We need a driverless spraying robot for greenhouses, to go to a rental firm that hires it out to tomato growers by the week. People spray by hand now, in a suit, in the heat. The robot runs on bare concrete, finds its own way along the rows and sprays both sides in one pass. It carries 60 litres and works 4 hours on a charge, at 0 to 45 °C, always wet. The spray has to reach leaves a metre out from the middle of the aisle, between 1.1 and 2 m up.

The aisles are 800 mm clear, and pipes cross them at 1.55 m. It has to get from a 2 m main path into a row without shunting, cross hoses and door sills of 20 mm, and travel at 0.6 m/s or more. Keep it under 130 kg empty. If it touches somebody it must stop before it shoves them, and people beside or behind it must be able to stop it too. Hirers will ram things and grab whatever stands highest, so allow 1,200 N against the middle of the front and a forward pull of 250 N at the very top. If it dies in a row, they must be able to get it out. Between hires the tank has to drain to less than a cupful, one person has to be able to change the battery, and a smashed corner has to be replaceable with hand tools at the depot.

We'd build about 100 a year. It's a mid-priced machine: cost matters, but a unit that comes back broken costs more. We're a small sheet-metal and frame shop with one welder and two fitters, and steel moulds won't pay at this number.

**Design reasoning**

I start with weight. My estimate is 100 kg empty, so 160 kg with the tank full, or 392 N a wheel on four wheels. Cables and fastenings could add some 15 kg, so I want margin in whatever carries that load.

**Getting round the corner**

The 2 m path decides the running gear. With a 550 mm wheelbase, front-wheel steering at 30 degrees of lock turns the rear axle on a 0.95 m radius. The nose is 0.9 m ahead of that axle and should be straight before it enters the row, so the turn takes about 0.95 + 0.9 + 0.35 = 2.2 m of path. Two driven wheels and two castors turn on the spot, but a 125 mm castor needs 423 N to climb a 20 mm sill. The pair needs 846 N, and two driven wheels grip with only 2 × 392 × 0.8 = 627 N.

So all four wheels are driven and the robot skid-steers. It sweeps a circle of about 1.39 m, set by the bumper's ends. The tyres are 270 mm across.

Skidding costs torque. A wheel at 392 N and friction 0.8 grips with 42 N m. The swing arms turn drive force into extra load on one diagonal, and I estimate 58 N m there, still to be tested. A 1.27 N m servo motor through a 60:1 reducer at 80% gives 61 N m, and about 80 at the driver's current limit. At 3,000 rpm the wheel makes 50 rpm, or 0.71 m/s.

Motors across the robot don't fit. Reducer, motor, brake and encoder come to 237 mm a side, 474 for two, and there are 396 mm between the tyres. Each motor therefore lies along its arm, behind a right-angle reducer.

Four rigid wheels would lift one off the floor at every hose, and a skid-steer needs them all. Each wheel has its own arm and coil-over damper, with 25 mm of travel up and 14 down. The wheel rate is about 17 N/mm, so the robot rises 150 / 17 = 9 mm as the tank empties, and only about 5 mm of droop is left.

Two 6205 bearings in an aluminium housing keep skid loads off the reducer. On the loaded diagonal a wheel carries 58 / (0.8 × 0.135) = 537 N, so the side force at the floor is 430 N at most. That puts 430 × 135 / 25 = 2.3 kN on each bearing, and the wheel's load adds about 0.9 kN at the outer one. That is well inside a 6205's static rating of nearly 8 kN.

**A nose that gives**

The bumper gives 100 mm. From the motors' 0.71 m/s the robot would need 3 mm to open a switch, 36 mm during 50 ms of relay and brake delay, and on algae, at friction 0.3, 86 mm of skid: 125 in all. So the drivers are set to 2,550 rpm, or 0.6 m/s. That makes 3 + 30 + 61 = 94 mm on algae, and 70 at friction 0.5.

A stiff bar on two fixed rods would jam like a drawer when hit at its end, 290 mm off centre. With guides 134 mm apart it sticks from a friction of 134 / (2 × 290) = 0.23. I let each rod slide by itself instead. The bar is pinned to the left rod and slotted on the right one, so the nearer rod goes straight in. With 1,200 N at its middle, the 30 × 2 tube sees 62 N m, or 54 MPa.

**Sixty litres in the middle**

A tank over the rear wheels would be easy to reach, but with its centre 250 mm back it would shift the full robot's balance by 94 mm. It sits centred between the axles, with the electronics ahead and the pump and valves behind. It holds about 63 litres to the brim. Its floor falls 3 degrees to a gutter, and the drain boss ends flush with the gutter's floor.

The battery lies low in a steel tub under the tank. At 48 V and 30 Ah it stores 1,440 Wh, against 300 W × 4 h = 1,200 Wh.

Spinning discs would make finer mist, but a disc facing the crop throws at right angles to its axis, which is along the aisle. I use hollow-cone pressure tips, 1.5 L/min each at 5 bar. The pump's 4 L/min leaves 1 to stir the tank. The tips stand 1.32 m high on a tube arch and point 17 degrees up. An 80 degree cone then spans 1.0 to 2.5 m at a metre out, and each head can be turned 30 degrees either way.

The arch is 22 × 2 tube in S355. A 250 N pull puts 125 N × 300 mm on the section beside the lower hose port, which keeps about 260 mm³ of modulus: 145 MPa.

**What a hundred a year allows**

The main frame tubes are sawn from 30 × 30 × 1.5 mild steel and drilled. Tub, bulkheads, hangers and arms are laser cut, and everything is welded and powder coated. Holes that must line up are reamed or tapped after welding. Decks and red covers are 5052 aluminium, cut and folded.

The shell, hood and lid are vacuum-formed ABS, with 3 degrees of draft and one cheap tool each. The tank is rotationally moulded HDPE. The head halves are printed in PA12, because their pockets would need costly moulds. Axles, hubs and housings are turned. Motors, reducers, dampers, wheels, battery, pump, valves, sensors and drivers are bought.

**Keeping water and current apart**

Boards, fuses, drivers and bare terminals share one welded aluminium box with a foam-sealed lid and membrane cable entries. Most units outside it are bought sealed; lidar, pump, valves, lamps and the level, flow and pressure sensors have still to be checked for it. The rear deck has no open holes, since the isolator and charge socket have their terminals below it. Motor cables loop over the arm pivots into the tub. Each head's hose and cable run inside its arch leg.

**Building and mending**

The welded frame gets its bumper first, then the four wheel modules, decks, tank, electronics, covers, lid, arch, battery and wheels. A wheel module hangs on one pivot screw and one damper bolt, both reached from outside once the wheel is off, and two cable plugs. The battery's tray slides out at the rear after six screws, and stops at 300 mm so the pack can't tip out.

For recovery there are two towing holes in the rear bulkhead, and a key switch that releases the brakes from a small standby battery.

**Check against the brief**

- 60 litres: met, about 63 to the brim.
- 4 hours: not shown. 1,440 Wh against 1,200 leaves 240 for cold, ageing and converter losses, and the 300 W is an estimate. The draw is to be tested, and the pack's capacity at 0 °C has to come from its maker; if they don't fit, it needs a bigger pack.
- 0 to 45 °C and constant wet: to be tested. The red covers' seams seal nothing, so protection rests on the box and the sealed units. How hot the drivers and converters make that box at 45 °C has to be worked out.
- Finding its way along the rows: lidar and depth camera are fitted; to be tested.
- Spray on both sides, a metre out, 1.1 to 2 m up: there is a head on each side and the cone covers it; throw and deposit to be tested.
- 800 mm aisle: met as drawn, about 695 mm over the level gauge and return hose; to be checked again with the side edges asked for below.
- 1.55 m pipes: met at 1,380 mm.
- 2 m path: met for room, 1.39 m swept; the torque to turn with a full tank is to be tested.
- 20 mm sills: met, with 25 mm of upward travel and about 50 mm under the arms; a wheel needs 392 N × 71 mm = 28 N m of its 61 to climb one.
- 0.6 m/s: the motors give 0.71, but the drivers' limit leaves just 0.6, and that stands only if the robot stops in time from it on algae; to be tested.
- 130 kg: met by estimate, 100 to 115 kg; to be weighed.
- Stopping on touch: not shown straight ahead, where 94 mm of 100 on algae rests on an assumed friction and delay. A delay of 60 ms instead of 50 would use up the rest, so it is to be tested, and the bumper must get more travel if that falls short. Missed at the sides, and at the rear when it turns on the spot, where nothing feels a touch; in reverse, two rear sensors brake it. Both sides, the rear and the ends of the bumper bar need pressure-sensitive edges in the stop circuit; how far they give, and how fast it may then turn, has to be worked out within the 105 mm left in the aisle, which it also needs for steering.
- Stopping by others: met, with buttons on top and at the rear and a receiver for a radio stop.
- 1,200 N on the middle of the front: met in the bar, at 54 MPa of S355's 355; the bulkhead, which takes 600 N from each fork, is to be tested.
- 250 N at the top: missed when empty. The arch holds on paper, at 145 MPa of 355, but the robot doesn't stay down. About 981 × 0.275 / 1.38 = 195 N lifts its rear wheels. The arch is no handle, and labels on the front and back of its legs say so, but they don't hold the robot down. The arch must also come down below 981 × 0.275 / 250 = 1.08 m; how far, with the front springs giving, has to be worked out, and also whether the lidar, whose top is at 1.0 m, is low enough. The cone then still spans 0.7 to 2.2 m, but the heads come level with the lidar, and what it still sees behind has to be checked.
- Recovery from a row: provided for; the pull needed is to be tested.
- Draining to less than a cupful: to be tested; I expect a few hundredths of a litre. The pump alone leaves about a litre, so the drain cock must be used.
- Battery by one person: the pack weighs 13 kg and has two handles; to be tested.
- Corner replaced with hand tools: met for the wheel module and the bolted corner plate. Missed for a bent hanger, damper lug or outer end of a bulkhead, which is welded to the frame and has to come back to the shop. All three must be bolted on instead, with joints worked out for braking and kerbs, and for lining up a spare's bores without a reamer.
- Mid-priced: not costed, and it has to be before release. Four servo drives are a large item, and the price of both turning on the spot and climbing sills.
- 100 a year: no steel moulds, but the hours for one welder and two fitters to build two a week have still to be worked out.

The model doesn't have the changes asked for above yet: it still has the arch at its full height and welded hangers, damper lugs and bulkhead ends, and it lacks the pressure-sensitive edges.

design.py (build123d, millimetres) builds the pieces and their assembly, and ends with product, the parts list, where each made piece names the folder of its shop programs. Its other words: bodies: what moves as one, the first standing still; joins: how the copies of a body hold; joints: a tree, each at 0 in the pose drawn; stops: copies that meet at the end of a range; loops: pins that close a linkage; couples: gears, screws, belts and cables; rolls: how it runs on the floor; springs: their two ends; cables: drawn only; order: each copy with the way it comes from, and how far; show: about six seconds of the product at work; along: threaded on before the wire is fixed; carries: the load of its use; yearly: how many are made in a year; spec: the ratings, loads, sizes and flows of such a product; drives: what moves each axis; tools: tool points with their payload. Part 1 of 5:

FILE: design.py
"""Greenhouse spraying robot: a sprung skid-steer chassis under a 60 litre sprayer. The front is toward -y.

Covers and other single pieces are drawn about the robot's own origin, on the floor under the middle of the wheelbase.
"""

import math
from functools import cache

from build123d import *


# ---------------------------------------------------------------- Sizes

CLEAR = {3: 3.4, 4: 4.5, 5: 5.5, 6: 6.6, 8: 9, 10: 11}  # clearance holes; a hole at a screw's own size is tapped
CLINCH = {4: 5.4, 5: 6.4, 6: 8.7}  # holes for self-clinching nuts
RIVET_NUT, RIVET_NUT_LENGTH = 7, 11  # M5 blind rivet nuts with a flush head
G_QUARTER, G_HALF = (13.157, 1.337), (20.955, 1.814)  # ISO 228 pipe threads G1/4 and G1/2: diameter, pitch
# These threads don't seal: an O-ring in the fitting's shoulder lies on the port's flat face, squeezed by 24% in a groove that it fills to 82%
PORT_SEALS = {G_QUARTER: (13, 1.5, 17, 1.15), G_HALF: (21, 2, 26, 1.5)}  # the ring's bore and cord, the groove's diameter and depth
SHEET, THICK_SHEET, ABS_WALL = 2, 3, 3

# Frame of square tube
TUBE, TUBE_WALL, TUBE_R = 30, 1.5, 3
RAIL_X, FRAME_END, FRAME_TOP, TOWER_TOP = 255, 415, 342, 809
RAIL_Z, TOP_TUBE_Z, FRAME_SIDE = FRAME_TOP - TUBE / 2, TOWER_TOP - TUBE / 2, RAIL_X + TUBE / 2
CROSS_LENGTH = 2 * RAIL_X - TUBE
END_TUBE_Y, MID_TUBE_Y, UPRIGHT_Y = FRAME_END - TUBE / 2, 200, 235
TOWER_FACE, TOWER_GAP = UPRIGHT_Y + TUBE / 2, UPRIGHT_Y - TUBE / 2
CROSS_SCREW_X, DECK_SCREW = 200, (250, 290)
TAB_SCREW, VALVE_PLATE_SCREW_Z = (262, 617), (540, 620)
BOSS_D, BOSS_Z = 16, 535
STAY, STAY_Z = 20, 450  # the tubes before and behind the tank

# Tub, bulkheads and the silver plates on them
TUB = [(91, 140), (91, 208), (142, 248), (142, FRAME_TOP)]  # right half of the section
TUB_X, TUB_Z, SHOULDER_X, TUB_T = TUB[0][0], TUB[0][1], TUB[2][0], 1.5
TUB_FLOOR = TUB_Z + TUB_T
TUB_CABLE_Z, MOTOR_CABLE_Y, BUMPER_CABLE_Y = 285, 55, -355
BULKHEAD = [(100, 133, 2), (100, 88, 8), (137, 88, 6), (137, 130, 2), (151, 130, 4), (151, 285, 4), (258, 285, 4), (285, 326, 4), (285, 426, 2), (261, 426, 2), (261, FRAME_TOP, 1.5)]
BULKHEAD_FACE, GUARD_MOUTH = FRAME_END + THICK_SHEET, (9, 42, 389)  # the slots before the side guards: width, height, z
NOSE_TOP, NOSE_FOLD_Z, NOSE_KICK = 325, 183, 15
NOSE_SCREWS = [(s * x, z) for s in (1, -1) for x, z in ((126, 298), (102, 240))]
DOOR_SCREWS, TOW_EYE = [(s * 102, z) for s in (1, -1) for z in (238, 160)], (133, 150)

# Wheels and swing arms; (along, up) pairs count from the axle, away from the robot's middle
TYRE_D, TYRE_W, WHEEL_X, RIM_D, TREAD_BLOCKS = 270, 92, 244, 152, 20
AXLE_Y, AXLE_Z = 275, TYRE_D / 2
PIVOT, DAMPER_EYE, MOTOR_DROP = (-158, 25), (-75, 10), 35
PIVOT_Y, PIVOT_Z = AXLE_Y + PIVOT[0], AXLE_Z + PIVOT[1]
EYE_Y, EYE_Z = AXLE_Y + DAMPER_EYE[0], AXLE_Z + DAMPER_EYE[1]
ARM_X, ARM_T, LUG_T, TAPPED_LUG_T, HANGER_X, HANGER_T, LEAD_IN = 184, 8, 6, 10, 198, 5, 0.75
ARM_OUTLINE = [(-179, 46, 20), (-179, -2, 20), (69, -91, 14), (69, 0, 30), (35, 55, 30), (-28, 55, 25), (-70, 30, 40)]
GUARD_BARS, GUARD_BAR_D, CHEEK_X, CHEEK_T = [(55, -38), (55, -70)], 18, 141, 4
PIN_D, BUSH_D, BUSH_LENGTH, PIVOT_TUBE_D, PIVOT_TUBE_X, PIVOT_TUBE_LENGTH = 16, 18, 17, 25, 104.5, 92
PIN_HEAD, PIN_GRIP, PIN_THREAD = (24, 11), 100, (12, 18)  # shoulder screw to ISO 7379
DOUBLER_D, DOUBLER_T, DOUBLER_CONE = 35, HANGER_X + HANGER_T - PIN_GRIP - TUB_X, 4

# Coil-over dampers, 150 from eye to eye; heights count from the lower eye
DAMPER_X, DAMPER_LENGTH, DAMPER_D, EYE_W, EYE_D = 172, 150, 28, 24, 12
SPRING_D, SPRING_WIRE, SPRING_SEAT, SPRING_FITTED, SPRING_FREE, SPRING_COILS = 42, 6, 47, 81, 91, 4.5
DAMPER_TOP, BUMP, DROOP, COLLAR_T = 100, 13, 7.5, 8
EYE_SLEEVE = EYE_W + LUG_T + 1
LOWER_EYE_W, DAMPER_FLOOR = 22, 40  # the spring collar's thread passes over the lower eye

# Wheel drive. Motor: 60 flange, spigot 50, four M5 on a 70 circle, shaft 14. Wheel flange: four M10 on a 100 circle
RATIO, REDUCER_W, REDUCER_SIZE, MOTOR_FACE, PINION_TIP = 60, 64, 84, 55, 47
REDUCER_X = ARM_X - REDUCER_W / 2
MOTOR_SIZE, MOTOR_PCD, MOTOR_LENGTH, MOTOR_FLANGE, BRAKE_LENGTH, ENCODER_LENGTH = 60, 70, 118, 8, 33, 22
POWER_SOCKET, ENCODER_SOCKET = 140, 164  # behind the motor's flange
POWER_THREAD, ENCODER_THREAD, SOCKET_TOP, PLUG_GRIP, PLUG_H = (16, 0.75), (12, 1), MOTOR_SIZE / 2 + 10, 8, 28
HOUSING_PCD, SPIGOT_D, HOUSING_FLANGE, WHEEL_PCD, WHEEL_PILOT = 86, 62, 8, 100, 56
BEARING_BORE, BEARING_D, BEARING_W, BEARING_GAP, HUB_GAP = 25, 52, 15, 10, 3  # 6205
HOUSING_X = ARM_X + ARM_T
BEARING_X = HOUSING_X + 2
CIRCLIP_X = BEARING_X + 2 * BEARING_W + BEARING_GAP
HUB_X, SEAL_X, FLANGE_X, WHEEL_FACE, HUB_END = CIRCLIP_X + HUB_GAP, 238.5, 254, 265, 270
DRIVE_KEY, HUB_KEY = (6, 6, 40, 3.5, 154), (8, 7, 25, 4, 252)  # DIN 6885 A: width, height, length, seat depth, x of the middle
DRIVE_SHAFT_D, WHEEL_DISC_T, HUB_WINDOW_D = 20, 4, 22

# Bumper. From 0.6 m/s, the drivers' limit, the robot stops in 94 mm: 3 to open a switch, 30 in the 50 ms of relay and brakes, and 61 of skid on algae (friction 0.3)
# The bar gives 100 between its rods. At its ends it gives 174 or more, of which a switch takes 6
BUMPER_D, BUMPER_WALL, BUMPER_LENGTH, BUMPER_Y, BUMPER_Z = 30, 2, 580, -615, 156
ROD_X, ROD_D, ROD_NECK_D, ROD_PIN_D, BUMPER_TRAVEL, GUIDE_LENGTH, BUMPER_SPRING = 104, 16, 24, 5, 100, 20, 138
FORK_PIN_D, FORK_PIN_AT, FORK_FLATS, FORK_SLOT, FORK_DEPTH, FORK_NOSE = 8, -25, 20, 6.5, 19, 9  # depth and nose count from the pin
BAR_LUG_T, BAR_LUG_R, BAR_LUG_SLOT, CLIP_GROOVE = 6, 11, (-1, 24), (7, 0.95)  # groove to DIN 6799
GUIDE_SCREWS = [(104, 178), (123, 192), (142, 192), (127, 131), (127, 98)]
GUIDE_BOX, GUIDE_LEG = (92, 151, 141, 201), (117, 137, 88)  # x from and to, z from and to
GUIDE_LUG_Y, GUIDE_LUG_T, GUIDE_LUG_W, GUIDE_BUSH, FLAG_T = -265, 35, 25, 12, 3  # the lug's rear face
LUG_SCREW_Z, LUG_SCREW_PITCH, LUG_COUNTERBORE = 173.5, 20, (10, 6)
SWITCH_D, SWITCH_Z, SWITCH_LENGTH = 12, 188, 50

# Red body
BODY_END, DECK_X, DECK_TOP, FASCIA_Z = 425, 260, FRAME_TOP + THICK_SHEET, 326
SILL_X, SILL_TOP, SILL_HOLES = 258, 428, [(x, z) for x in (30, -30) for z in (360, 376)]
COVER_X, COVER_Z, COVER_TOP = 288, 432, 584
SIDE_X, SIDE_TOP, TAB_X, PANEL_LAP = 300, 637, 247, 24
CORNER_X, CORNER_STEP, CORNER_TOP, CORNER_T = 168, 413, 505, 5
SILL_BOLTS, COVER_BOLT, SPARE_HOLE = [(192, 389), (237, 389)], (192, 468), (237, 469)
GUARD_W, GUARD_H, GUARD_Z, GUARD_SCREW_Z = 15, 100, 376, 400
REAR_SCREWS = [(284, 460), (284, 600)]
HATCH, HATCH_Z, HATCH_LAP, HATCH_SCREWS = (370, 196), 502, (25, 16), [(s * 197, z) for s in (1, -1) for z in (440, 564)]  # the opening
PLATE_FACE = -TOWER_FACE - THICK_SHEET  # front of the electronics plate
TAB_FACE = PLATE_FACE - ABS_WALL - SHEET

# White hood: its half outline at the root, and its side view (y, z, radius)
HOOD_DRAFT, HOOD_TOP, HOOD_BOTTOM, HOOD_EDGE, HOOD_LIP = 3, 814.5, 588, 6, 3
HOOD_OUTLINE = [(236, HOOD_BOTTOM, 16), (242, 655, 50), (290, 703, 24), (290, HOOD_TOP, 16)]
COVE_Y = -322
HOOD_SIDE = [(-BODY_END, 840), (-BODY_END, 732, 9), (-398, 702, 30), (COVE_Y, 672, 60), (COVE_Y, 560)]
HOOD_X = HOOD_OUTLINE[-1][0] + HOOD_LIP
WINDOW, CAMERA_AT = (174, 40, 776), (20, -390, 778)  # width, height, z; middle of the camera's back
BEZEL_WALL, CAMERA_SEAL = 3, 3
CAMERA_PLUG, CAMERA_SOCKET = (38, 13, 11), (-42, 6)  # the angled plug in the camera's left end: length, height, depth; its nose, from the middle of the camera's back
CAMERA_LEAD_X, CAMERA_BUSH_D = -52, 12
LAMP_AT, LAMP_SLOT, STATUS_AT, BUTTON_Z = (201, 774), (80, 14), (103, 788), 614
ANTENNA_X, ANTENNA_Y = (-90, -70, -44), -350
HOOD_SCREW, HOOD_BRACKET_Z, HOOD_CABLE = (150, -277), 790, (-45, -282)
CAMERA_SHELF_Z, CAMERA_BRACKET_SCREW, IMU_Y = 748, (60, 731), -310
LIGHT_STRIP, STRIP_LEAD = (196, 9, 333), (85, 333)  # length, height, z; the way of its lead

# White shell, red lid and lidar
DRAFT = 3
SKIRT_SEAL, SQUEEZE = 6, 0.3  # foam seals give so much of their thickness
SHELL_X, SHELL_END, SHELL_Z, SHELL_TOP, SHELL_OPENING = 282, 409, SIDE_TOP + (1 - SQUEEZE) * SKIRT_SEAL, TOWER_TOP + ABS_WALL, (470, 400, -5)
LID_Z, LID_TOP = 815, 910
LID_ROWS = [(LID_Z, 272, -222, 212), (854, 270, -220, 210), (LID_TOP, 222, -165, 156)]  # z, half width, front, rear
LID_FRONT, LID_REAR = LID_ROWS[0][2:]
HINGE_X, HINGE_AXIS, HINGE_SCREW_X, HINGE_SCREW_Y, HINGE_SCREW_UP, LID_OPENS = 90, (221, 820), 16, 239, 22, 60
HOOK_AT, HOOK_REACH, HOOK_LEAN, HOOK_SWING, HOOK_SCREW = (218, -227.5, 820), 29, 38, 70, (12, -238)
PULL, PULL_AT = (80, 22), (-80, 836)  # finger recesses in the lid's sides
LIDAR_D, LIDAR_H, LIDAR_Y, LIDAR_BASE_T, LIDAR_PCD = 107, 81, -90, 8, 80

# Arch and spray heads; a head's own x points outward and its z along the pod
ARCH_D, ARCH_WALL, ARCH_R, ARCH_TOP, ARCH_Y = 22, 2, 170, 1380, 295
CROWN_Z, ARCH_BAR_D, ARCH_BAR_Z = ARCH_TOP - ARCH_D / 2 - ARCH_R, 18, 952
FOOT_SIZE, FOOT_T, FOOT_PITCH, FOOT_BORE, STUB_LENGTH = 64, 6, 45, 18, 80
PAD_TOP = TOWER_TOP + FOOT_T
ARCH_Z, ARCH_PORTS, ARCH_PORT_D = PAD_TOP + FOOT_T, (1080, 1115), 14
ARCH_LABEL, ARCH_LABEL_Z = (60, 0.5), 1015  # the label: length, thickness
HEAD_AT, HEAD_LEAN, HEAD_SWING, HEAD_D, HEAD_H, HEAD_WALL = (179, 1259), 17, 30, 70, 155, 2.5  # HEAD_AT: the pivot
HEAD_PIVOT, HEAD_LUG_T, HEAD_LUG_R, FRICTION_T, HEAD_BOSS, KNOB_STUD = -15, 8, 13, 2, 36, 80
STOP_PIN_D, STOP_PIN_LENGTH, STOP_PIN_R = 6, 16, 16
HEAD_Y = ARCH_Y + ARCH_D / 2 + HEAD_LUG_T + FRICTION_T + HEAD_BOSS
CAP_D, CAP_X, CAP_H, NOZZLE_Z = 44, 27, 28, 44
NOZZLE_D, NOZZLE_FLAT, NOZZLE_THREAD, NOZZLE_BACK, NOZZLE_SHOULDER, NOZZLE_FACE, INLET_X = 30, 11, (18, 1.5), -6, 22, 45, 8  # the flat counts from the axis
TIP, GASKET_T = (15, 2, 12), 1.6  # spray tip to ISO 8169: flange, its thickness, nose; its 2 mm gasket as squeezed
HEAD_SCREWS, PLANT_SENSOR = [(-16, 66), (16, -62)], (22, 20, 34, -38)  # the sensor's diameter, back, face and height

TRAY_T, TRAY_X, TRAY_Y, TRAY_RIM = 2, 268, 218, 20
TRAY_TOP = FRAME_TOP + TRAY_T
TANK_Z, TANK_TOP, TANK_Y, TANK_WALL, TANK_EDGE, TANK_R = TRAY_TOP + 12, 770, 202, 4, 20, 24
TANK_X, SUMP_X, DRAIN_X, GUTTER_W, FLOOR_FALL = 210, 165, -166, 40, 3  # the floor falls so many degrees to a gutter along the left wall, with the drain in it
GUTTER_X = DRAIN_X + GUTTER_W / 2
SUMP_Z = TANK_Z + (SUMP_X - GUTTER_X) * math.tan(math.radians(FLOOR_FALL))
TANK_SIDE = [(TANK_X, 525, 30), (202, 545, 30), (TANK_X, 565, 30), (TANK_X, 650, 30), (202, 670, 30), (TANK_X, 690, 30), (TANK_X, TANK_TOP, TANK_R)]
TANK_FLOOR = [(-TANK_X, TANK_Z, TANK_R), (GUTTER_X, TANK_Z, 60), (SUMP_X, SUMP_Z, TANK_R), (SUMP_X, 408, TANK_R), (TANK_X, 446, 30)]
FILLER_D, FILLER_Y, FILLER_PCD, WELL_NUT_D, LEVEL_SENSOR_Y, LEVEL_SENSOR_HOLE = 150, 60, 176, 8, -120, 20.5
STRAP_X, STRAP_W, STRAP_T, STRAP_SCREW_Z = 150, 30, 1.5, 792
TANK_BOSS_H, TANK_BARB, TANK_PORT_D, PUMP_Z = 12, 28, 25, 390
CRADLE_Y, CRADLE_T, CRADLE_TOP, CRADLE_GAP, CRADLE_POST, CRADLE_FOOT = (-165, -55, 55, 165), 10, 398, 2.5, 14, (14, 10)  # the foot: length, height
PAD, PAD_X, PORT_HOLE = (100, 22), 90, 36  # the moulded tank strays by 4 in length and width: foam pads and wide holes take that up
GAUGE_AT, GAUGE_D, GAUGE_Z, GAUGE_TOP = (-322, -150), 20, 478, 824
GAUGE_SCREWS, RETURN_Y, RETURN_Z = [(-115, 520), (-115, 605)], 100, (606, 388)
WET_Y, PUMP_X, PUMP_FEET = 273, -130, [(x, y) for x in (38, -38) for y in (45, 95)]
MANIFOLD, MANIFOLD_Z, MANIFOLD_DROP, MANIFOLD_SCREW, VALVE_X = (150, 40, 50), 555, 5, (55, -20), 45
SUCTION_AT, COCK_Z, DRAIN_HOLE = (90, 495), 285, 44
DIP_D, DIP_BORE, DIP_SEAT, DIP_LEGS, DIP_R, DIP_FALL = 18, 12, 13.3, (75, 285), 30, 26  # the dip hose's long leg falls so many degrees into the gutter
SUCTION_TUBE, PRESSURE_TUBE, HEAD_TUBE = 16, 12, 8  # polyurethane tubes 16 x 12, 12 x 8 and 8 x 6, in push-in sockets

# Battery and electrics. Boxes: x and z of the middle, width, height, depth
BATTERY, BATTERY_Y, BATTERY_SCREWS, TRAY_SCREW = (150, 440, 150), 85, (-170, 170), (45, 176)
BATTERY_Z, BATTERY_FRONT, BATTERY_SCREW_Z, TONGUE = TUB_FLOOR + SHEET, BATTERY_Y - BATTERY[1] / 2, 184, (60, 20)
BATTERY_PLUG, TRAY_OUT, TRAY_EAR, TRAY_EAR_Z, TRAY_LIFT = (-40, 268), 300, 10, 200, 10  # the tray stops so far out, and is lifted to come free
BOX_X, BOX_Z, BOX_POST, BOX_POST_Z = 245, (378, 570), 135, (380, 474, 568)  # the sealed box on the electronics plate; three posts stand beside each end of its seal
BOX_SEAL_W, BOX_SEAL, BOX_SQUEEZE, BOX_LID_T, BOX_RIM = 10, 8, 0.35, 1.5, 35
BOX_FRONT = PLATE_FACE - BOX_POST
BOX_EDGE, BOX_VENT = BOX_FRONT + (1 - BOX_SQUEEZE) * BOX_SEAL, (0, -340)
BOXES = {
    "Release battery": (-145, 402, 90, 40, 32),
    "Main fuse": (-150, 452, 60, 24, 28),
    "Contactor": (-45, 412, 56, 50, 55),
    "Converter 12 V": (50, 414, 74, 60, 30),
    "Safety relay": (150, 420, 70, 45, 45),
    "Converter 24 V": (-22, 487, 90, 74, 32),
    "Computer": (-140, 660, 120, 100, 45),
    "Radio": (130, 665, 70, 50, 25),
}
JUNCTION, DRIVER_AT, DRIVER, IMU = (170, 605, 80, 50, 35), (-317, 507), (80, 110, 35), (40, 30, 16)
EAR, EAR_T = 6, 3  # a box's screws stand so far beyond its ends
BOARDS = {"Controller board": (125, 513, 150, 100), "Fuse board": (-150, 523, 110, 80)}
BOARD_T, BOARD_R, BOARD_INSET, STANDOFF = 1.6, 3, 5, 10
FUSES = {"24 V": (4, 19.5), "12 V": (4, -2.5), "precharge": (-22, -18)}  # on the fuse board
FRONT_GROMMET, BAY_CABLE, LIDAR_CABLE = (108, -335), (220, 410), (-110, 745)
GROMMET_D, SMALL_GROMMET_D, LEAD_BUSH_D, LIDAR_BUSH_D = 40, 22, 8, 20
REAR_STOP, RELEASE_AT, REAR_SENSOR, TOP_STOP_Y, PANEL_HOLE = (-245, 560), (245, 560), (195, 368), 365, 22.5  # 22 mm panel devices
ISOLATOR_AT, CHARGE_AT = (-117, 277), (117, 277)  # on the rear bulkhead: their terminals lie in the tub, under a deck without holes
ENTRIES = {  # membrane plates: hole, wall, and the circle round which their leads pierce them
    "Right floor entry": (GROMMET_D, SHEET, 24, {"bumper": 4, "rear power": 7, "rear encoder": 5, "strip": 2.5, "front encoder": 5, "front power": 7}),
    "Left floor entry": (GROMMET_D, SHEET, 24, {"bumper": 4, "front power": 7, "front encoder": 5, "plus": 7, "minus": 7, "rear encoder": 5, "rear power": 7}),
    "Roof entry": (GROMMET_D, SHEET, 24, {"start": 2.5, "reset": 2.5, "radio stop": 3, "link": 4, "12 V": 4, "left lamp": 3, "right lamp": 3, "status": 2.5, "radio": 3}),
    "Back entry": (32, THICK_SHEET, 15, {"spray": 9, "sensors": 5, "stops": 7}),
    "Lidar entry": (20, THICK_SHEET, 0, {"lidar": 6}),
}

# ---------------------------------------------------------------- Sketch and feature helpers

WAY = {"X": (1, 0, 0), "Y": (0, 1, 0), "Z": (0, 0, 1)}
UP, DOWN, FRONT, REAR, RIGHT, LEFT = (0, 0, 1), (0, 0, -1), (0, -1, 0), (0, 1, 0), (1, 0, 0), (-1, 0, 0)
SIDES = (1, -1)


def rounded(points):
    """A face through corners (u, v) or (u, v, radius)."""
    corners, stops = [Vector(*p[:2]) for p in points], []
    for k, corner in enumerate(corners):
        r = points[k][2] if len(points[k]) > 2 else 0
        a, b = (corners[k - 1] - corner).normalized(), (corners[(k + 1) % len(corners)] - corner).normalized()
        half = math.radians(a.get_angle(b)) / 2
        stops.append((corner + a * (r / math.tan(half)), corner + (a + b).normalized() * (r / math.sin(half) - r), corner + b * (r / math.tan(half))) if r else (corner,))
    arcs = [Edge.make_three_point_arc(*s) for s in stops if len(s) == 3]
    lines = [Edge.make_line(a[-1], b[0]) for a, b in zip(stops, stops[1:] + stops[:1]) if (a[-1] - b[0]).length > 1e-6]
    return Face(Wire(arcs + lines))


def both(half):
    """The corners of a right half, and then their mirror images."""
    return [*half, *((-p[0], *p[1:]) for p in reversed(half))]


def oblong(w, h, r=0, centre=(0, 0)):
    return rounded([(centre[0] + i * w / 2, centre[1] + j * h / 2, r) for i, j in ((1, 1), (-1, 1), (-1, -1), (1, -1))])


def disc(d, centre=(0, 0)):
    return Face(Wire.make_circle(d / 2, Plane((*centre, 0))))


def oval(w, h):
    return Face(Wire.make_ellipse(w / 2, h / 2))


def hexagon(flats):
    return rounded(ring_of(flats / math.cos(math.pi / 6), 6))


def ring_of(d, count, start=0, centre=(0, 0)):
    turns = [math.radians(start + 360 * k / count) for k in range(count)]
    return [(centre[0] + d / 2 * math.cos(t), centre[1] + d / 2 * math.sin(t)) for t in turns]


def beside(points, gap):
    """An open line of corners moved to its left; their radii follow."""
    corners, moved = [Vector(*p[:2]) for p in points], []
    ways = [(b - a).normalized() for a, b in zip(corners, corners[1:])]
    for p, corner, a, b in zip(points, corners, ways[:1] + ways, ways + ways[-1:]):
        left = Vector(-a.Y - b.Y, a.X + b.X) / (1 + a.dot(b))
        r = p[2] - math.copysign(1, a.cross(b).Z) * gap if len(p) > 2 else 0
        moved.append((corner.X + left.X * gap, corner.Y + left.Y * gap, r))
    return moved


def inset(points, gap):
    """A closed, anticlockwise line of corners moved inward."""
    return beside([points[-1][:2], *points, points[0][:2]], gap)[1:-1]


def folded(points, t):
    """The section of a bent sheet that lies to the left of a line. Every inside radius is one thickness."""
    turns = [(b[0] - a[0]) * (c[1] - b[1]) - (b[1] - a[1]) * (c[0] - b[0]) for a, b, c in zip(points, points[1:], points[2:])]
    skin = [points[0], *((*p, 2 * t if turn > 0 else t) for p, turn in zip(points[1:], turns)), points[-1]]
    return rounded(skin + beside(skin, t)[::-1])


def pull(face, axis, start, end, mode=Mode.ADD):
    """Extrudes a sketch along an axis. Its (u, v) are (y, z) for X, (x, z) for Y and (x, y) for Z."""
    plane = {"X": Plane.YZ.offset(start), "Y": Plane.XZ.offset(-start), "Z": Plane.XY.offset(start)}[axis]
    extrude([plane * f for f in (face if isinstance(face, list) else [face])], amount=end - start, dir=WAY[axis], mode=mode)


def cut(face, axis="Z", start=-1000, end=1500):
    pull(face, axis, start, end, Mode.SUBTRACT)


def holes(d, centres=((0, 0),), axis="Z", start=-1000, end=1500):
    cut([disc(d, c) for c in centres], axis, start, end)


def drilled(d, depth, place, core=None):
    """A blind hole down from a place, ending in the drill's point. A tapped one has its core drilled 4 deeper."""
    r, end = (core or d) / 2, depth + 4 * bool(core)
    steps = [(d / 2, -depth), (r, -depth)] if core else []
    add(place * Solid.revolve(Plane.XZ * rounded([(0, 0), (d / 2, 0), *steps, (r, -end), (0, -end - 0.6 * r)]), 360, Axis.Z), mode=Mode.SUBTRACT)


def lead_in(d, centres, axis, t):
    """Holes with both mouths chamfered, through a plate that lies about the origin."""
    plane = {"X": Plane.YZ, "Z": Plane.XY}[axis]
    r = d / 2
    for u, v in centres:
        add(plane * Pos(u, v) * Solid.revolve(Plane.XZ * rounded([(0, -t / 2), (r + LEAD_IN, -t / 2), (r, LEAD_IN - t / 2), (r, t / 2 - LEAD_IN), (r + LEAD_IN, t / 2), (0, t / 2)]), 360, Axis.Z), mode=Mode.SUBTRACT)


def spin(profile, mode=Mode.ADD):
    """Revolves corners (radius, z) about Z."""
    revolve(Plane.XZ * rounded(profile), Axis.Z, mode=mode)


def pair(point):
    return [(s * point[0], *point[1:]) for s in SIDES]


def at(point, z=UP, x=None):
    return Location(Plane(point, x_dir=x or (REAR if abs(z[0]) > 0.99 else Vector(RIGHT) - Vector(z) * Vector(z).normalized().X / Vector(z).length), z_dir=z))


def polar(length, degrees):
    return length * math.cos(math.radians(degrees)), length * math.sin(math.radians(degrees))


def ring(outer, bore, length):
    with BuildPart() as p:
        Cylinder(outer / 2, length, align=(Align.CENTER, Align.CENTER, Align.MIN))
        holes(bore)
    return p.part


def square_tube(axis, length, w=TUBE, h=TUBE):
    pull(oblong(w, h, TUBE_R), axis, -length / 2, length / 2)
    cut(oblong(w - 2 * TUBE_WALL, h - 2 * TUBE_WALL, TUBE_R - TUBE_WALL), axis)


def sleeve(outer, bore, length, edge=0.4):
    """The profile of a ring with broken edges."""
    r, R = bore / 2, outer / 2
    return [(r + edge, 0), (R - edge, 0), (R, edge), (R, length - edge), (R - edge, length), (r + edge, length), (r, length - edge), (r, edge)]


# ---------------------------------------------------------------- Formed covers

HOOD_SLOPE = math.tan(math.radians(HOOD_DRAFT))
HOOD_ROOF = at((0, PLATE_FACE, HOOD_TOP), (0, -HOOD_SLOPE, 1))  # its y runs along the sloping roof
ANTENNAS = [HOOD_ROOF * Pos(x, ANTENNA_Y - PLATE_FACE) for x in ANTENNA_X]
HOOD_SCREWS = [HOOD_ROOF * Pos(x, y - PLATE_FACE) for x, y in pair(HOOD_SCREW)]
SKIRT = math.tan(math.radians(DRAFT))
LID_BACK = at((0, LID_REAR, LID_Z), (0, 1, SKIRT), LEFT)  # its y runs up the skirt
HINGE_SCREWS = [LID_BACK * Pos(-s * HINGE_X + i * HINGE_SCREW_X, HINGE_SCREW_UP) for s in SIDES for i in SIDES]
KEEPER_X, KEEPER_Z = HOOK_AT[0] - polar(HOOK_REACH, HOOK_LEAN)[1], HOOK_AT[2] + polar(HOOK_REACH, HOOK_LEAN)[0] - SKIRT * (LID_FRONT + 1.4 - HOOK_AT[1])
KEEPERS = [at((s * KEEPER_X, LID_FRONT + SKIRT * (KEEPER_Z - LID_Z), KEEPER_Z), (0, -1, SKIRT)) for s in SIDES]
LIDAR_SCREWS = ring_of(LIDAR_PCD, 3, 30, (0, LIDAR_Y))
SHELL_SCREWS = [(s * x + i * dx, y) for x, dx, y in ((HINGE_X, HINGE_SCREW_X, HINGE_SCREW_Y), (HOOK_AT[0], *HOOK_SCREW)) for s in SIDES for i in SIDES]
HOOD_WINDOWS = [oblong(*WINDOW[:2], 4, (0, WINDOW[2])), *(oblong(*LAMP_SLOT, LAMP_SLOT[1] / 2, c) for c in pair(LAMP_AT))]
SHELL_WINDOWS = [oblong(*SHELL_OPENING[:2], 30, (0, SHELL_OPENING[2])), *(oblong(FOOT_SIZE + 4, FOOT_SIZE + 4, 6, c) for c in pair((ARCH_R, ARCH_Y)))]
HOOD_NOTCH = oblong(GROMMET_D + 4, 2 * (PLATE_FACE - HOOD_CABLE[1]) + GROMMET_D - 4, 10, (HOOD_CABLE[0], PLATE_FACE))
PULL_LEAN = (LID_ROWS[0][1] - LID_ROWS[1][1]) / (LID_ROWS[1][0] - LID_Z)
PULL_X, PULL_OPENING = LID_ROWS[0][1] - PULL_LEAN * (PULL_AT[1] - LID_Z), oblong(PULL[0] + 0.6, PULL[1] + 0.6, 6)


def through(d, places, depth=8):
    """Holes square to a sloping wall."""
    with Locations(*places):
        Cylinder(d / 2, 2 * depth, mode=Mode.SUBTRACT)


@cache
def hood_body(wall):
    """The hood's outer form or, with a wall, the room in it: a full band over a cove that draws in at front and sides."""
    depth = BODY_END + PLATE_FACE + 10
    with BuildPart() as p:
        loft([Plane.XZ.offset(run - PLATE_FACE) * rounded(inset(both(HOOD_OUTLINE), wall + run * HOOD_SLOPE)) for run in (0, depth)], ruled=True)
        side = beside(HOOD_SIDE, wall)
        pull(rounded([*side, (0, side[-1][1]), (0, side[0][1])]), "X", -400, 400, Mode.INTERSECT)
        brow = [e for e in p.edges() if e.bounding_box().max.Y < PLATE_FACE - 1 and not (e.geom_type == GeomType.LINE and abs(e.center().X) < 1 and HOOD_BOTTOM + 20 < e.center().Z < HOOD_TOP - 20)]
        fillet(brow, HOOD_EDGE - wall)
    return p.part


def make_hood():
    with BuildPart() as p:
        add(hood_body(0))
        pull(oblong(2 * HOOD_X, HOOD_TOP - HOOD_BOTTOM + 2 * HOOD_LIP, 0, (0, (HOOD_TOP + HOOD_BOTTOM) / 2)), "Y", PLATE_FACE - ABS_WALL, PLATE_FACE)
        add(hood_body(ABS_WALL), mode=Mode.SUBTRACT)
        cut(HOOD_WINDOWS, "Y")
        holes(8, [STATUS_AT], "Y")
        holes(PANEL_HOLE, [(0, BUTTON_Z)], "Y")
        holes(CLEAR[6], pair(TAB_SCREW), "Y")
        through(CLEAR[6], ANTENNAS + HOOD_SCREWS)
        cut(HOOD_NOTCH, end=HOOD_BOTTOM + 10)  # open to the rear, so that the hood draws off its cables
    return p.part


@cache
def shell_body(wall, front=PLATE_FACE - 40, foot=SHELL_Z):
    with BuildPart() as p:
        flares = [(z, SKIRT * (SHELL_TOP - z) - wall) for z in (foot, SHELL_TOP - wall)]
        loft([Plane.XY.offset(z) * oblong(2 * (SHELL_X + f), SHELL_END - front + 2 * f, 20 + f, (0, (SHELL_END + front) / 2)) for z, f in flares], ruled=True)
        fillet(p.edges().group_by(Axis.Z)[-1], 8 - wall)
    return p.part


def make_shell():
    with BuildPart() as p:
        add(shell_body(0))
        add(shell_body(ABS_WALL), mode=Mode.SUBTRACT)
        split(bisect_by=Plane.XZ.offset(-PLATE_FACE - 0.5), keep=Keep.BOTTOM)
        cut(SHELL_WINDOWS)
        holes(CLEAR[6], SHELL_SCREWS)
        holes(PANEL_HOLE, [(0, TOP_STOP_Y)])
    return p.part


@cache
def lid_body(wall, below=0):
    """A low skirt under four slopes and a flat top."""
    with BuildPart() as p:
        drops = (below, 0.39 * wall, wall)  # the room's creases lie lower, and further in, so that the wall stays even
        gaps = (wall - SKIRT * below, 0.98 * wall, 0.44 * wall)
        loft([Plane.XY.offset(z - drop) * oblong(2 * (x - gap), rear - front - 2 * gap, 12 - wall, (0, (front + rear) / 2))
              for (z, x, front, rear), drop, gap in zip(LID_ROWS, drops, gaps)], ruled=True)
        fillet([e for e in p.edges() if e.bounding_box().size.Z < 0.01 and e.center().Z > LID_Z + 1], 8 - wall)
    return p.part


def make_lid():
    with BuildPart() as p:
        add(lid_body(0))
        add(lid_body(ABS_WALL), mode=Mode.SUBTRACT)
        holes(CLEAR[4], LIDAR_SCREWS)
        holes(LIDAR_BUSH_D, [(0, LIDAR_Y)])
        through(CLEAR[5], HINGE_SCREWS + KEEPERS)
        cut(Pos(PULL_AT) * PULL_OPENING, "X")
    return p.part


BEZEL_DEPTH = BODY_END - ABS_WALL + CAMERA_AT[1] - (1 - SQUEEZE) * CAMERA_SEAL


def window_frame(depth):
    with BuildPart() as p:
        pull(oblong(WINDOW[0] + 2 * BEZEL_WALL, WINDOW[1] + 2 * BEZEL_WALL, 4 + BEZEL_WALL), "Z", 0, depth)
        cut(oblong(*WINDOW[:2], 4))
    return p.part


def make_camera_bezel():
    """Lines the camera's recess, from the hood back to the bracket."""
    return window_frame(BEZEL_DEPTH)


def make_camera_seal():
    """Shuts the recess against the bracket, so that no mist gets under the hood"""
    return window_frame(CAMERA_SEAL)


def make_lidar_plate(t):
    """The lidar's base on top of the lid, and the backing plate under it."""
    with BuildPart() as p:
        pull(disc(LIDAR_D + 13), "Z", 0, t)
        holes(CLEAR[4], [(x, y - LIDAR_Y) for x, y in LIDAR_SCREWS])
        holes(LIDAR_BUSH_D)
    return p.part


def make_lidar_base():
    return make_lidar_plate(LIDAR_BASE_T)


def make_lidar_backing():
    return make_lidar_plate(SHEET)


def make_hinge_backing():
    """Spreads the hinges' torque along the lid's skirt"""
    with BuildPart() as p:
        pull(oblong(320, 20, 4), "Z", 0, THICK_SHEET)
        holes(CLEAR[5], [(s * HINGE_X + i * HINGE_SCREW_X, 0) for s in SIDES for i in SIDES])
    return p.part


# ---------------------------------------------------------------- Red body, guards and silver plates


def make_sill():
    with BuildPart() as p:
        pull(folded([(-BODY_END + 15, SILL_TOP), (-BODY_END, SILL_TOP), (-BODY_END, DECK_TOP), (-END_TUBE_Y + 10, DECK_TOP)], SHEET), "X", -SILL_X, SILL_X)
        holes(CLINCH[6], [c for bolt in SILL_BOLTS for c in pair(bolt)], "Y")
        holes(CLEAR[4], SILL_HOLES, "Y")
        holes(CLEAR[5], pair((CROSS_SCREW_X, -END_TUBE_Y)), "Z", end=DECK_TOP + 10)
    return p.part


def make_front_cover():
    ledge_end, flat_x, tab_foot = TAB_FACE - SHEET, COVER_X - 2 * SHEET, COVER_TOP + 2 * SHEET + 1
    with BuildPart() as p:
        pull(folded([(-COVER_X, PLATE_FACE), (-COVER_X, -BODY_END), (COVER_X, -BODY_END), (COVER_X, PLATE_FACE)], SHEET), "Z", COVER_Z, COVER_TOP - 2 * SHEET - 1)
        pull(folded([(TAB_FACE, SIDE_TOP), (TAB_FACE, COVER_TOP), (-BODY_END, COVER_TOP), (-BODY_END, COVER_Z)], SHEET), "X", -flat_x + 1, flat_x - 1)
        cut(oblong(2 * TAB_X, 100, 0, (0, ledge_end + 50)))  # leaves a tab at each end of the ledge
        pull([rounded([(s * TAB_X, tab_foot), (s * (SIDE_X - 2), tab_foot, 2), (s * (SIDE_X - 2), SIDE_TOP, 2), (s * TAB_X, SIDE_TOP)]) for s in SIDES], "Y", TAB_FACE, TAB_FACE + SHEET)
        cut(HOOD_NOTCH)  # cable way to the hood
        holes(CLEAR[6], pair(TAB_SCREW), "Y")
        holes(CLINCH[6], pair(COVER_BOLT), "Y")
        holes(8, pair(SPARE_HOLE), "Y")
    return p.part


def make_corner_plate():
    with BuildPart() as p:
        pull(rounded([(CORNER_X, DECK_TOP, 2), (SILL_X, DECK_TOP, 2), (SILL_X, CORNER_STEP, 2.5), (SIDE_X, CORNER_STEP, 2), (SIDE_X, CORNER_TOP, 2), (CORNER_X, CORNER_TOP, 2)]), "Z", -CORNER_T / 2, CORNER_T / 2)
        holes(90, [((CORNER_X + SILL_X) / 2, DECK_TOP - 32)])  # the scallop in its foot
        holes(CLEAR[6], [*SILL_BOLTS, COVER_BOLT])
        holes(8, [SPARE_HOLE])
    return p.part


PANEL_RELIEF = 2 * SHEET + 1


def side_panel(side, port):
    """Its front flange lies behind the hood, and its top flange under the shell's skirt, so that run-off goes outside."""
    line = [(FRAME_SIDE + 1, PLATE_FACE), (SIDE_X, PLATE_FACE), (SIDE_X, BODY_END - SHEET), (FRAME_SIDE, BODY_END - SHEET)]
    pull(folded([(side * x, y) for x, y in line][::side], SHEET), "Z", COVER_Z, SIDE_TOP - PANEL_RELIEF)
    line = [(SIDE_X, COVER_Z), (SIDE_X, SIDE_TOP), (SIDE_X - PANEL_LAP, SIDE_TOP)]
    pull(folded([(side * x, z) for x, z in line][::side], SHEET), "Y", PLATE_FACE + PANEL_RELIEF, BODY_END - SHEET - PANEL_RELIEF)
    holes(CLINCH[5], [(side * x, z) for x, z in REAR_SCREWS], "Y", start=0)
    holes(CLEAR[6] + 1, pair((UPRIGHT_Y, BOSS_Z)), "X")
    holes(PORT_HOLE, [port], "X")


def make_right_panel():
    with BuildPart() as p:
        side_panel(1, (RETURN_Y, RETURN_Z[0]))
    return p.part


def make_left_panel():
    with BuildPart() as p:
        side_panel(-1, (GAUGE_AT[1], GAUGE_Z))
        holes(CLINCH[5], GAUGE_SCREWS, "X")
    return p.part


def make_rear_panel():
    top, lap = SIDE_TOP - PANEL_RELIEF, SIDE_X - PANEL_LAP - 1
    with BuildPart() as p:
        pull(rounded(both([(SILL_X, DECK_TOP, 2), (SILL_X, COVER_Z, 2), (SIDE_X - SHEET, COVER_Z, 3), (SIDE_X - SHEET, top, 3)])), "Y", BODY_END - SHEET, BODY_END)
        pull(folded([(BODY_END, COVER_Z), (BODY_END, SIDE_TOP), (BODY_END - PANEL_LAP, SIDE_TOP)], SHEET), "X", -lap, lap)
        cut(oblong(*HATCH, 12, (0, HATCH_Z)), "Y")
        holes(CLEAR[6], [c for screw in REAR_SCREWS for c in pair(screw)], "Y")
        holes(CLINCH[5], HATCH_SCREWS, "Y")
        holes(PANEL_HOLE, [REAR_STOP, RELEASE_AT, *pair(REAR_SENSOR)], "Y")
    return p.part


def make_hatch():
    """Comes off by hand, for the strainer and the relief valve; it carries nothing"""
    with BuildPart() as p:
        pull(oblong(HATCH[0] + 2 * HATCH_LAP[0], HATCH[1] + 2 * HATCH_LAP[1], 12, (0, HATCH_Z)), "Y", BODY_END, BODY_END + SHEET)
        holes(CLEAR[5], HATCH_SCREWS, "Y")
        cut([oblong(90, 6, 3, (PUMP_X + 10, 420 + 14 * k)) for k in range(4)], "Y")  # vents for the pump
    return p.part


GUARD_HOLES, GUARD_ACCESS_D = pair((UPRIGHT_Y, GUARD_SCREW_Z - GUARD_Z)), 11


def guard(side):
    """Its screws go through the outer wall and bear on the inner one."""
    square_tube("Y", 2 * FRAME_END - 1, GUARD_W, GUARD_H)
    holes(CLEAR[5], GUARD_HOLES, "X")
    holes(GUARD_ACCESS_D, GUARD_HOLES, "X", *sorted((0, side * GUARD_W)))


def make_left_guard():
    with BuildPart() as p:
        guard(-1)
    return p.part


def make_right_guard():
    with BuildPart() as p:
        guard(1)
        holes(16.5, [(RETURN_Y, RETURN_Z[1] - GUARD_Z)], "X")
    return p.part


def deck(end):
    """A deck plate, folded down at the robot's end and up beside the drip tray, and notched for the uprights."""
    kerb = TOWER_GAP - 1 + THICK_SHEET
    line = [(kerb, DECK_TOP + 15), (kerb, DECK_TOP), (BODY_END, DECK_TOP), (BODY_END, FASCIA_Z)]
    pull(folded([(end * y, z) for y, z in line][::-end], THICK_SHEET), "X", -DECK_X, DECK_X)
    cut([oblong(2 * TUBE, 2 * TUBE, 2, (x, y)) for x, y in pair((RAIL_X + TUBE / 2 - 4, end * (TOWER_GAP + 4)))])
    holes(CLEAR[6], pair((CROSS_SCREW_X, end * END_TUBE_Y)) + pair((DECK_SCREW[0], end * DECK_SCREW[1])))


PUMP_SCREWS = [(PUMP_X + x, WET_Y + y) for x, y in PUMP_FEET]


def make_front_deck():
    with BuildPart() as p:
        deck(-1)
        holes(GROMMET_D, pair(FRONT_GROMMET))
        holes(5, [STRIP_LEAD], "Y")
    return p.part


def make_rear_deck():
    with BuildPart() as p:
        deck(1)
        holes(CLINCH[4], PUMP_SCREWS)
    return p.part


def make_nose_plate():
    face = -BULKHEAD_FACE - SHEET
    with BuildPart() as p:
        pull(folded([(face, NOSE_TOP), (face, NOSE_FOLD_Z), (face - NOSE_KICK, NOSE_FOLD_Z - NOSE_KICK)], SHEET), "X", -SHOULDER_X, SHOULDER_X)
        pull(rounded(both([TUB[0], *((x, z, 3) for x, z in TUB[1:3]), (SHOULDER_X, NOSE_TOP, 2)])), "Y", -500, 0, Mode.INTERSECT)
        holes(5, NOSE_SCREWS, "Y")  # flush studs
    return p.part


def make_battery_door():
    with BuildPart() as p:
        pull(rounded(both([(112, TUB_Z - 5, 4), (112, 250, 4), (92, 250, 2), (92, 318, 4)])), "Y", BULKHEAD_FACE, BULKHEAD_FACE + SHEET)
        holes(CLEAR[5], DOOR_SCREWS, "Y")
        holes(CLEAR[6], pair(TRAY_SCREW), "Y")
    return p.part


# ---------------------------------------------------------------- Level tube

GAUGE_BLOCK, GAUGE_NECK, GAUGE_NUT = 32, 26, (31.5, 20)  # the union nuts, M26 x 1.5: diameter, height
GAUGE_FOOT, GAUGE_LENGTH = GAUGE_Z + 12, GAUGE_TOP - GAUGE_Z - 24
GAUGE_BACK = GAUGE_AT[1] + GAUGE_BLOCK / 2


def make_level_tube():
    return ring(GAUGE_D, GAUGE_D - 4, GAUGE_LENGTH)


def make_level_bracket():
    edge = GAUGE_AT[0] - 9
    with BuildPart() as p:
        pull(folded([(edge, GAUGE_BACK), (-SIDE_X, GAUGE_BACK), (-SIDE_X, GAUGE_SCREWS[0][0] + 10)], SHEET), "Z", GAUGE_SCREWS[0][1] - 18, GAUGE_TOP - 14)
        web = -SIDE_X - 2 * SHEET - 1
        pull(rounded([(edge, BOSS_Z), (web, BOSS_Z), (web, GAUGE_TOP - 7, 2), (-SHELL_X + 3, GAUGE_TOP - 7, 2), (-SHELL_X + 3, GAUGE_TOP + 9, 2), (edge, GAUGE_TOP + 9, 2)]), "Y", GAUGE_BACK, GAUGE_BACK + SHEET)
        holes(CLEAR[5], GAUGE_SCREWS, "X")
        holes(CLEAR[5], [(GAUGE_AT[0], GAUGE_TOP)], "Y")
    return p.part


# ---------------------------------------------------------------- Arch and spray heads

LUG_TURN = math.degrees(math.atan2(HEAD_AT[1] - CROWN_Z, HEAD_AT[0]))
LUG_REACH = math.hypot(HEAD_AT[0], HEAD_AT[1] - CROWN_Z) - ARCH_R
FOOT_HOLES = [(i * FOOT_PITCH / 2, j * FOOT_PITCH / 2) for i in SIDES for j in SIDES]
POD = [(0, -HEAD_H / 2), (HEAD_D / 2 - 1, -HEAD_H / 2, 16), (HEAD_D / 2 + 1, 0, 900), (HEAD_D / 2, HEAD_H / 2, 16), (0, HEAD_H / 2)]
# Nozzle body and cap count z outward from the pod's axis
CAP_END, CAP_SEAT, CAP_CORE = CAP_X + CAP_H, NOZZLE_FACE + GASKET_T + TIP[1], NOZZLE_THREAD[0] - NOZZLE_THREAD[1]
CAP_PROFILE = [(NOZZLE_THREAD[0] / 2, CAP_X), (CAP_D / 2 - 0.5, CAP_X), (CAP_D / 2, CAP_X + 0.5), (CAP_D / 2, CAP_END, 14), (TIP[2] / 2 + 0.25, CAP_END), (TIP[2] / 2 + 0.25, CAP_SEAT),
               (CAP_CORE / 2, CAP_SEAT), (CAP_CORE / 2, NOZZLE_FACE + 1), (NOZZLE_THREAD[0] / 2, NOZZLE_FACE + 1)]
NOZZLE_BORE, GASKET_BORE, NOZZLE_RELIEF, NOZZLE_CORE = 6, 9, 3, 15.7
NOZZLE_PROFILE = [(0, NOZZLE_BACK), (NOZZLE_D / 2, NOZZLE_BACK), (NOZZLE_D / 2, NOZZLE_SHOULDER - 0.5), (NOZZLE_D / 2 - 0.5, NOZZLE_SHOULDER), (NOZZLE_CORE / 2, NOZZLE_SHOULDER), (NOZZLE_CORE / 2, NOZZLE_SHOULDER + NOZZLE_RELIEF),
                  (NOZZLE_THREAD[0] / 2, NOZZLE_SHOULDER + NOZZLE_RELIEF), (NOZZLE_THREAD[0] / 2, NOZZLE_FACE - 1), (NOZZLE_THREAD[0] / 2 - 1, NOZZLE_FACE), (0, NOZZLE_FACE)]
NOZZLE_INLET, PORT_DEPTH, PORT_CORE = at((NOZZLE_FLAT, 0, INLET_X), RIGHT), 12, 11.8
DRIP_VALVE_D, DRIP_VALVE_LENGTH, DRIP_VALVE_TOP = 20, 26, NOZZLE_Z - NOZZLE_FLAT
KNOB_SEAT = KNOB_STUD - HEAD_LUG_T - FRICTION_T - HEAD_BOSS

def make_arch():
    leg = CROWN_Z - ARCH_Z
    with BuildPart() as p:
        with BuildLine(Plane.XZ) as path:
            Line((-ARCH_R, 0), (-ARCH_R, leg))
            ThreePointArc((-ARCH_R, leg), (0, leg + ARCH_R), (ARCH_R, leg))
            Line((ARCH_R, leg), (ARCH_R, 0))
        with BuildSketch():
            with Locations((-ARCH_R, 0)):
                Circle(ARCH_D / 2)
                Circle(ARCH_D / 2 - ARCH_WALL, mode=Mode.SUBTRACT)
        sweep(path=path.line)
        holes(ARCH_PORT_D, [c for z in ARCH_PORTS for c in pair((ARCH_R, z - ARCH_Z))], "Y", start=0)  # hose and cable come out at the back
    return p.part


ARCH_BAR_LENGTH, ARCH_BAR_WALL = 2 * ARCH_R - 12, 1.5


def make_arch_bar():
    with BuildPart() as p:
        pull(disc(ARCH_BAR_D), "X", -ARCH_BAR_LENGTH / 2, ARCH_BAR_LENGTH / 2)
        holes(ARCH_BAR_D - 2 * ARCH_BAR_WALL, axis="X")
        holes(ARCH_D, pair((ARCH_R, 0)))  # coped to the legs
    return p.part


def foot_plate(d):
    with BuildPart() as p:
        pull(oblong(FOOT_SIZE, FOOT_SIZE, 5), "Z", 0, FOOT_T)
        holes(d, FOOT_HOLES)
        holes(FOOT_BORE)
    return p.part


def make_arch_foot():
    return foot_plate(CLEAR[6] + 0.4)


def make_arch_pad():
    return foot_plate(6)


def make_head_lug():
    with BuildPart() as p:
        r, root = HEAD_LUG_R, -LUG_REACH - 6
        pull(rounded([(r, r, r), (root, r, 3), (root, -r, 3), (r, -r, r)]), "Z", -HEAD_LUG_T / 2, HEAD_LUG_T / 2)
        holes(8)
        holes(STOP_PIN_D, [(-STOP_PIN_R, 0)])
    return p.part


def make_friction_washer():
    return ring(24, CLEAR[8], FRICTION_T)


@cache
def pod(wall):
    with BuildPart() as p:
        spin(beside(POD, wall))
    return p.part


def stop_groove():
    """The way of the lug's stop pin over the head's swing."""
    middle, w = 180 + LUG_TURN - HEAD_LEAN, STOP_PIN_D + 0.6
    swing = HEAD_SWING - math.degrees(0.3 / STOP_PIN_R)
    return (Pos(HEAD_PIVOT, 0) * SlotArc(Edge.make_circle(STOP_PIN_R, Plane.XY, middle - swing, middle + swing), w)).face()


STOP_GROOVE = stop_groove()


def head_half(side, screwed):
    """Half a pod, on one side of its y = 0. The rear half takes the screws' heads, the front half their inserts and the stop pin. Its inside is."""
    near, far = sorted((0, side * HEAD_BOSS))
    sensor_d, sensor_back, sensor_face, sensor_z = PLANT_SENSOR
    with BuildPart() as p:
        add(pod(0))
        if not screwed:
            pull(oblong(28, 38, 8, (HEAD_PIVOT - 9, 0)), "Y", *sorted((side * 12, side * HEAD_BOSS)))
        add(pod(HEAD_WALL), mode=Mode.SUBTRACT)
        with BuildPart() as webs:
            pull(disc(CAP_D + 7, (0, NOZZLE_Z)), "X", NOZZLE_SHOULDER + 0.2, HEAD_D)
            pull(disc(sensor_d + 8, (0, sensor_z)), "X", sensor_back - 3, HEAD_D + 1)
            pull([*(disc(13, c) for c in HEAD_SCREWS), oblong(8, NOZZLE_D + 6, 0, (NOZZLE_BACK, NOZZLE_Z)), oblong(DRIP_VALVE_D + 6, 4, 0, (INLET_X, DRIP_VALVE_TOP - 18))], "Y", near, far)
            if not screwed:
                pull(oblong(28, 38, 8, (HEAD_PIVOT - 9, 0)), "Y", *sorted((side * 24, side * HEAD_BOSS)))
            add(pod(1), mode=Mode.INTERSECT)
        pull(disc(24, (HEAD_PIVOT, 0)), "Y", *sorted((side * 22, side * (KNOB_SEAT if screwed else HEAD_BOSS))))
        pull(disc(16, (HEAD_PIVOT, 0)), "Y", *sorted((0, side * 22)))
        split(bisect_by=Plane.XZ, keep=Keep.BOTTOM if side > 0 else Keep.TOP)
        holes(CAP_D + 2, [(0, NOZZLE_Z)], "X", start=CAP_X - 1.5)  # the cap's well
        holes(NOZZLE_THREAD[0] + 0.5, [(0, NOZZLE_Z)], "X", start=0)
        holes(NOZZLE_D + 0.4, [(0, NOZZLE_Z)], "X", NOZZLE_BACK - 0.2, NOZZLE_SHOULDER + 0.2)
        holes(DRIP_VALVE_D + 0.4, [(INLET_X, 0)], "Z", 0, DRIP_VALVE_TOP)
        holes(sensor_d + 0.4, [(0, sensor_z)], "X", start=sensor_back - 0.2)
        holes(sensor_d + 3.4, [(0, sensor_z)], "X", sensor_back - 0.2, sensor_back + 3.2)  # traps the sensor's collar
        holes(12, [(0, sensor_z)], "X", start=0)
        holes(8.4, [(HEAD_PIVOT, 0)], "Y")
        cut(oblong(24, 18, 4, (-HEAD_D / 2 + 2, 0)), "Z", end=-44)  # way in for tube and cable, and the pod's drain
        if screwed:
            holes(24, [(HEAD_PIVOT, 0)], "Y", *sorted((side * KNOB_SEAT, side * HEAD_D)))
            holes(CLEAR[4], HEAD_SCREWS, "Y")
            holes(8, HEAD_SCREWS, "Y", *sorted((side * 8, side * HEAD_D)))
        else:
            cut(STOP_GROOVE, "Y", *sorted((side * (HEAD_BOSS - 7), side * HEAD_D)))
            holes(5, HEAD_SCREWS, "Y", *sorted((0, side * 10)))
    return p.part


def make_right_head_front():
    return head_half(-1, False)


def make_right_head_rear():
    return head_half(1, True)


def make_left_head_front():
    return head_half(1, False)


def make_left_head_rear():
    return head_half(-1, True)


def make_nozzle_body():
    """Takes the anti-drip valve, G1/4, on a flat that is wider than the valve's shoulder, and the spray tip on its face"""
    with BuildPart() as p:
        spin(NOZZLE_PROFILE)
        cut(oblong(NOZZLE_D, NOZZLE_D, 0, (NOZZLE_FLAT + NOZZLE_D / 2, 0)))
        drilled(NOZZLE_BORE, NOZZLE_FACE - INLET_X, Pos(0, 0, NOZZLE_FACE))
        drilled(G_QUARTER[0], PORT_DEPTH, NOZZLE_INLET, PORT_CORE)
    return p.part


def make_nozzle_cap():
    """Screwed on by hand, it presses the tip onto its gasket."""
    with BuildPart() as p:
        spin(CAP_PROFILE)
    return p.part



def make_rail():
    with BuildPart() as p:
        square_tube("Y", 2 * FRAME_END)
        holes(RIVET_NUT, [(DECK_SCREW[0] - RAIL_X, s * DECK_SCREW[1]) for s in SIDES], start=0)
    return p.part


def make_cross_tube():
    with BuildPart() as p:
        square_tube("X", CROSS_LENGTH)
        holes(RIVET_NUT, pair((CROSS_SCREW_X, 0)), start=0)
        holes(LEAD_BUSH_D, pair((STRIP_LEAD[0], STRIP_LEAD[1] - RAIL_Z)), "Y")  # cable ways, which also vent the tube
    return p.part


UPRIGHT_LENGTH, UPRIGHT_Z = TOWER_TOP - FRAME_TOP, (TOWER_TOP + FRAME_TOP) / 2


def upright(screws):
    """Drilled through both walls, so that one piece serves left and right."""
    with BuildPart() as p:
        square_tube("Z", UPRIGHT_LENGTH)
        holes(RIVET_NUT, [(x - RAIL_X, z - UPRIGHT_Z) for x, z in screws], "Y")
        holes(RIVET_NUT, [(0, GUARD_SCREW_Z - UPRIGHT_Z)], "X", start=0)
    return p.part


def make_front_upright():
    return upright([*((RAIL_X, z) for z in BOX_POST_Z), TAB_SCREW])


def make_rear_upright():
    return upright([(TAB_SCREW[0], z) for z in VALVE_PLATE_SCREW_Z])


def top_tube(end):
    square_tube("X", CROSS_LENGTH)
    holes(RIVET_NUT, [(x, y - end * UPRIGHT_Y) for x, y in SHELL_SCREWS if y * end > 0], start=0)
    holes(RIVET_NUT, pair((STRAP_X, STRAP_SCREW_Z - TOP_TUBE_Z)), "Y", *sorted((0, -end * TUBE)))


def make_front_top_tube():
    with BuildPart() as p:
        top_tube(-1)
        holes(RIVET_NUT, pair((HOOD_SCREW[0], HOOD_BRACKET_Z - TOP_TUBE_Z)), "Y", end=0)
    return p.part


def make_rear_top_tube():
    with BuildPart() as p:
        top_tube(1)
    return p.part


def make_tank_stay():
    """Takes the full tank's weight when the robot brakes."""
    with BuildPart() as p:
        square_tube("X", CROSS_LENGTH, STAY, STAY)
        holes(4, pair((CROSS_SCREW_X, 0)), end=0)  # vents
    return p.part


def make_arch_stub():
    with BuildPart() as p:
        square_tube("Y", STUB_LENGTH)
        holes(FOOT_BORE, [(0, ARCH_Y - TOWER_FACE - STUB_LENGTH / 2)])
    return p.part


BOSS_LENGTH, BOSS_THREAD = SIDE_X - SHEET - FRAME_SIDE, 14
BOSS_PROFILE = [(0, 0), (BOSS_D / 2, 0), (BOSS_D / 2, BOSS_LENGTH - 0.5), (BOSS_D / 2 - 0.5, BOSS_LENGTH), (0, BOSS_LENGTH)]


def make_panel_boss():
    with BuildPart() as p:
        spin(BOSS_PROFILE)
        drilled(6, BOSS_THREAD, Pos(0, 0, BOSS_LENGTH), 5)
    return p.part


def make_tub():
    with BuildPart() as p:
        pull(folded(both(TUB[::-1])[::-1], TUB_T), "Y", -FRAME_END, FRAME_END)
        cut([oblong(TUBE + 0.4, 2 * TUBE, 1, (s * y, FRAME_TOP)) for s in SIDES for y in (MID_TUBE_Y, END_TUBE_Y)], "X")
        holes(PIN_THREAD[0] + 2, pair((PIVOT_Y, PIVOT_Z)), "X")  # for the pivot screws' tips
        holes(SMALL_GROMMET_D, [*pair((MOTOR_CABLE_Y, TUB_CABLE_Z)), (BUMPER_CABLE_Y, TUB_CABLE_Z)], "X")
        holes(RIVET_NUT, LUG_SCREWS, "X")
        holes(8, [(0, -END_TUBE_Y + 20), (0, -MID_TUBE_Y)])  # drains
    return p.part


def bulkhead(opening):
    pull(rounded(both(BULKHEAD)), "Y", -THICK_SHEET / 2, THICK_SHEET / 2)
    cut(opening, "Y")
    cut([oblong(*GUARD_MOUTH[:2], 4, c) for c in pair((FRAME_SIDE + GUARD_W / 2, GUARD_MOUTH[2]))], "Y")


def make_front_bulkhead():
    with BuildPart() as p:
        bulkhead(oblong(160, 110, 12, (0, 250)))
        holes(ROD_D + 1, pair((ROD_X, BUMPER_Z)), "Y")
        holes(LEAD_BUSH_D, [STRIP_LEAD], "Y")
        holes(CLEAR[6], NOSE_SCREWS + [c for screw in GUIDE_SCREWS for c in pair(screw)], "Y")
    return p.part
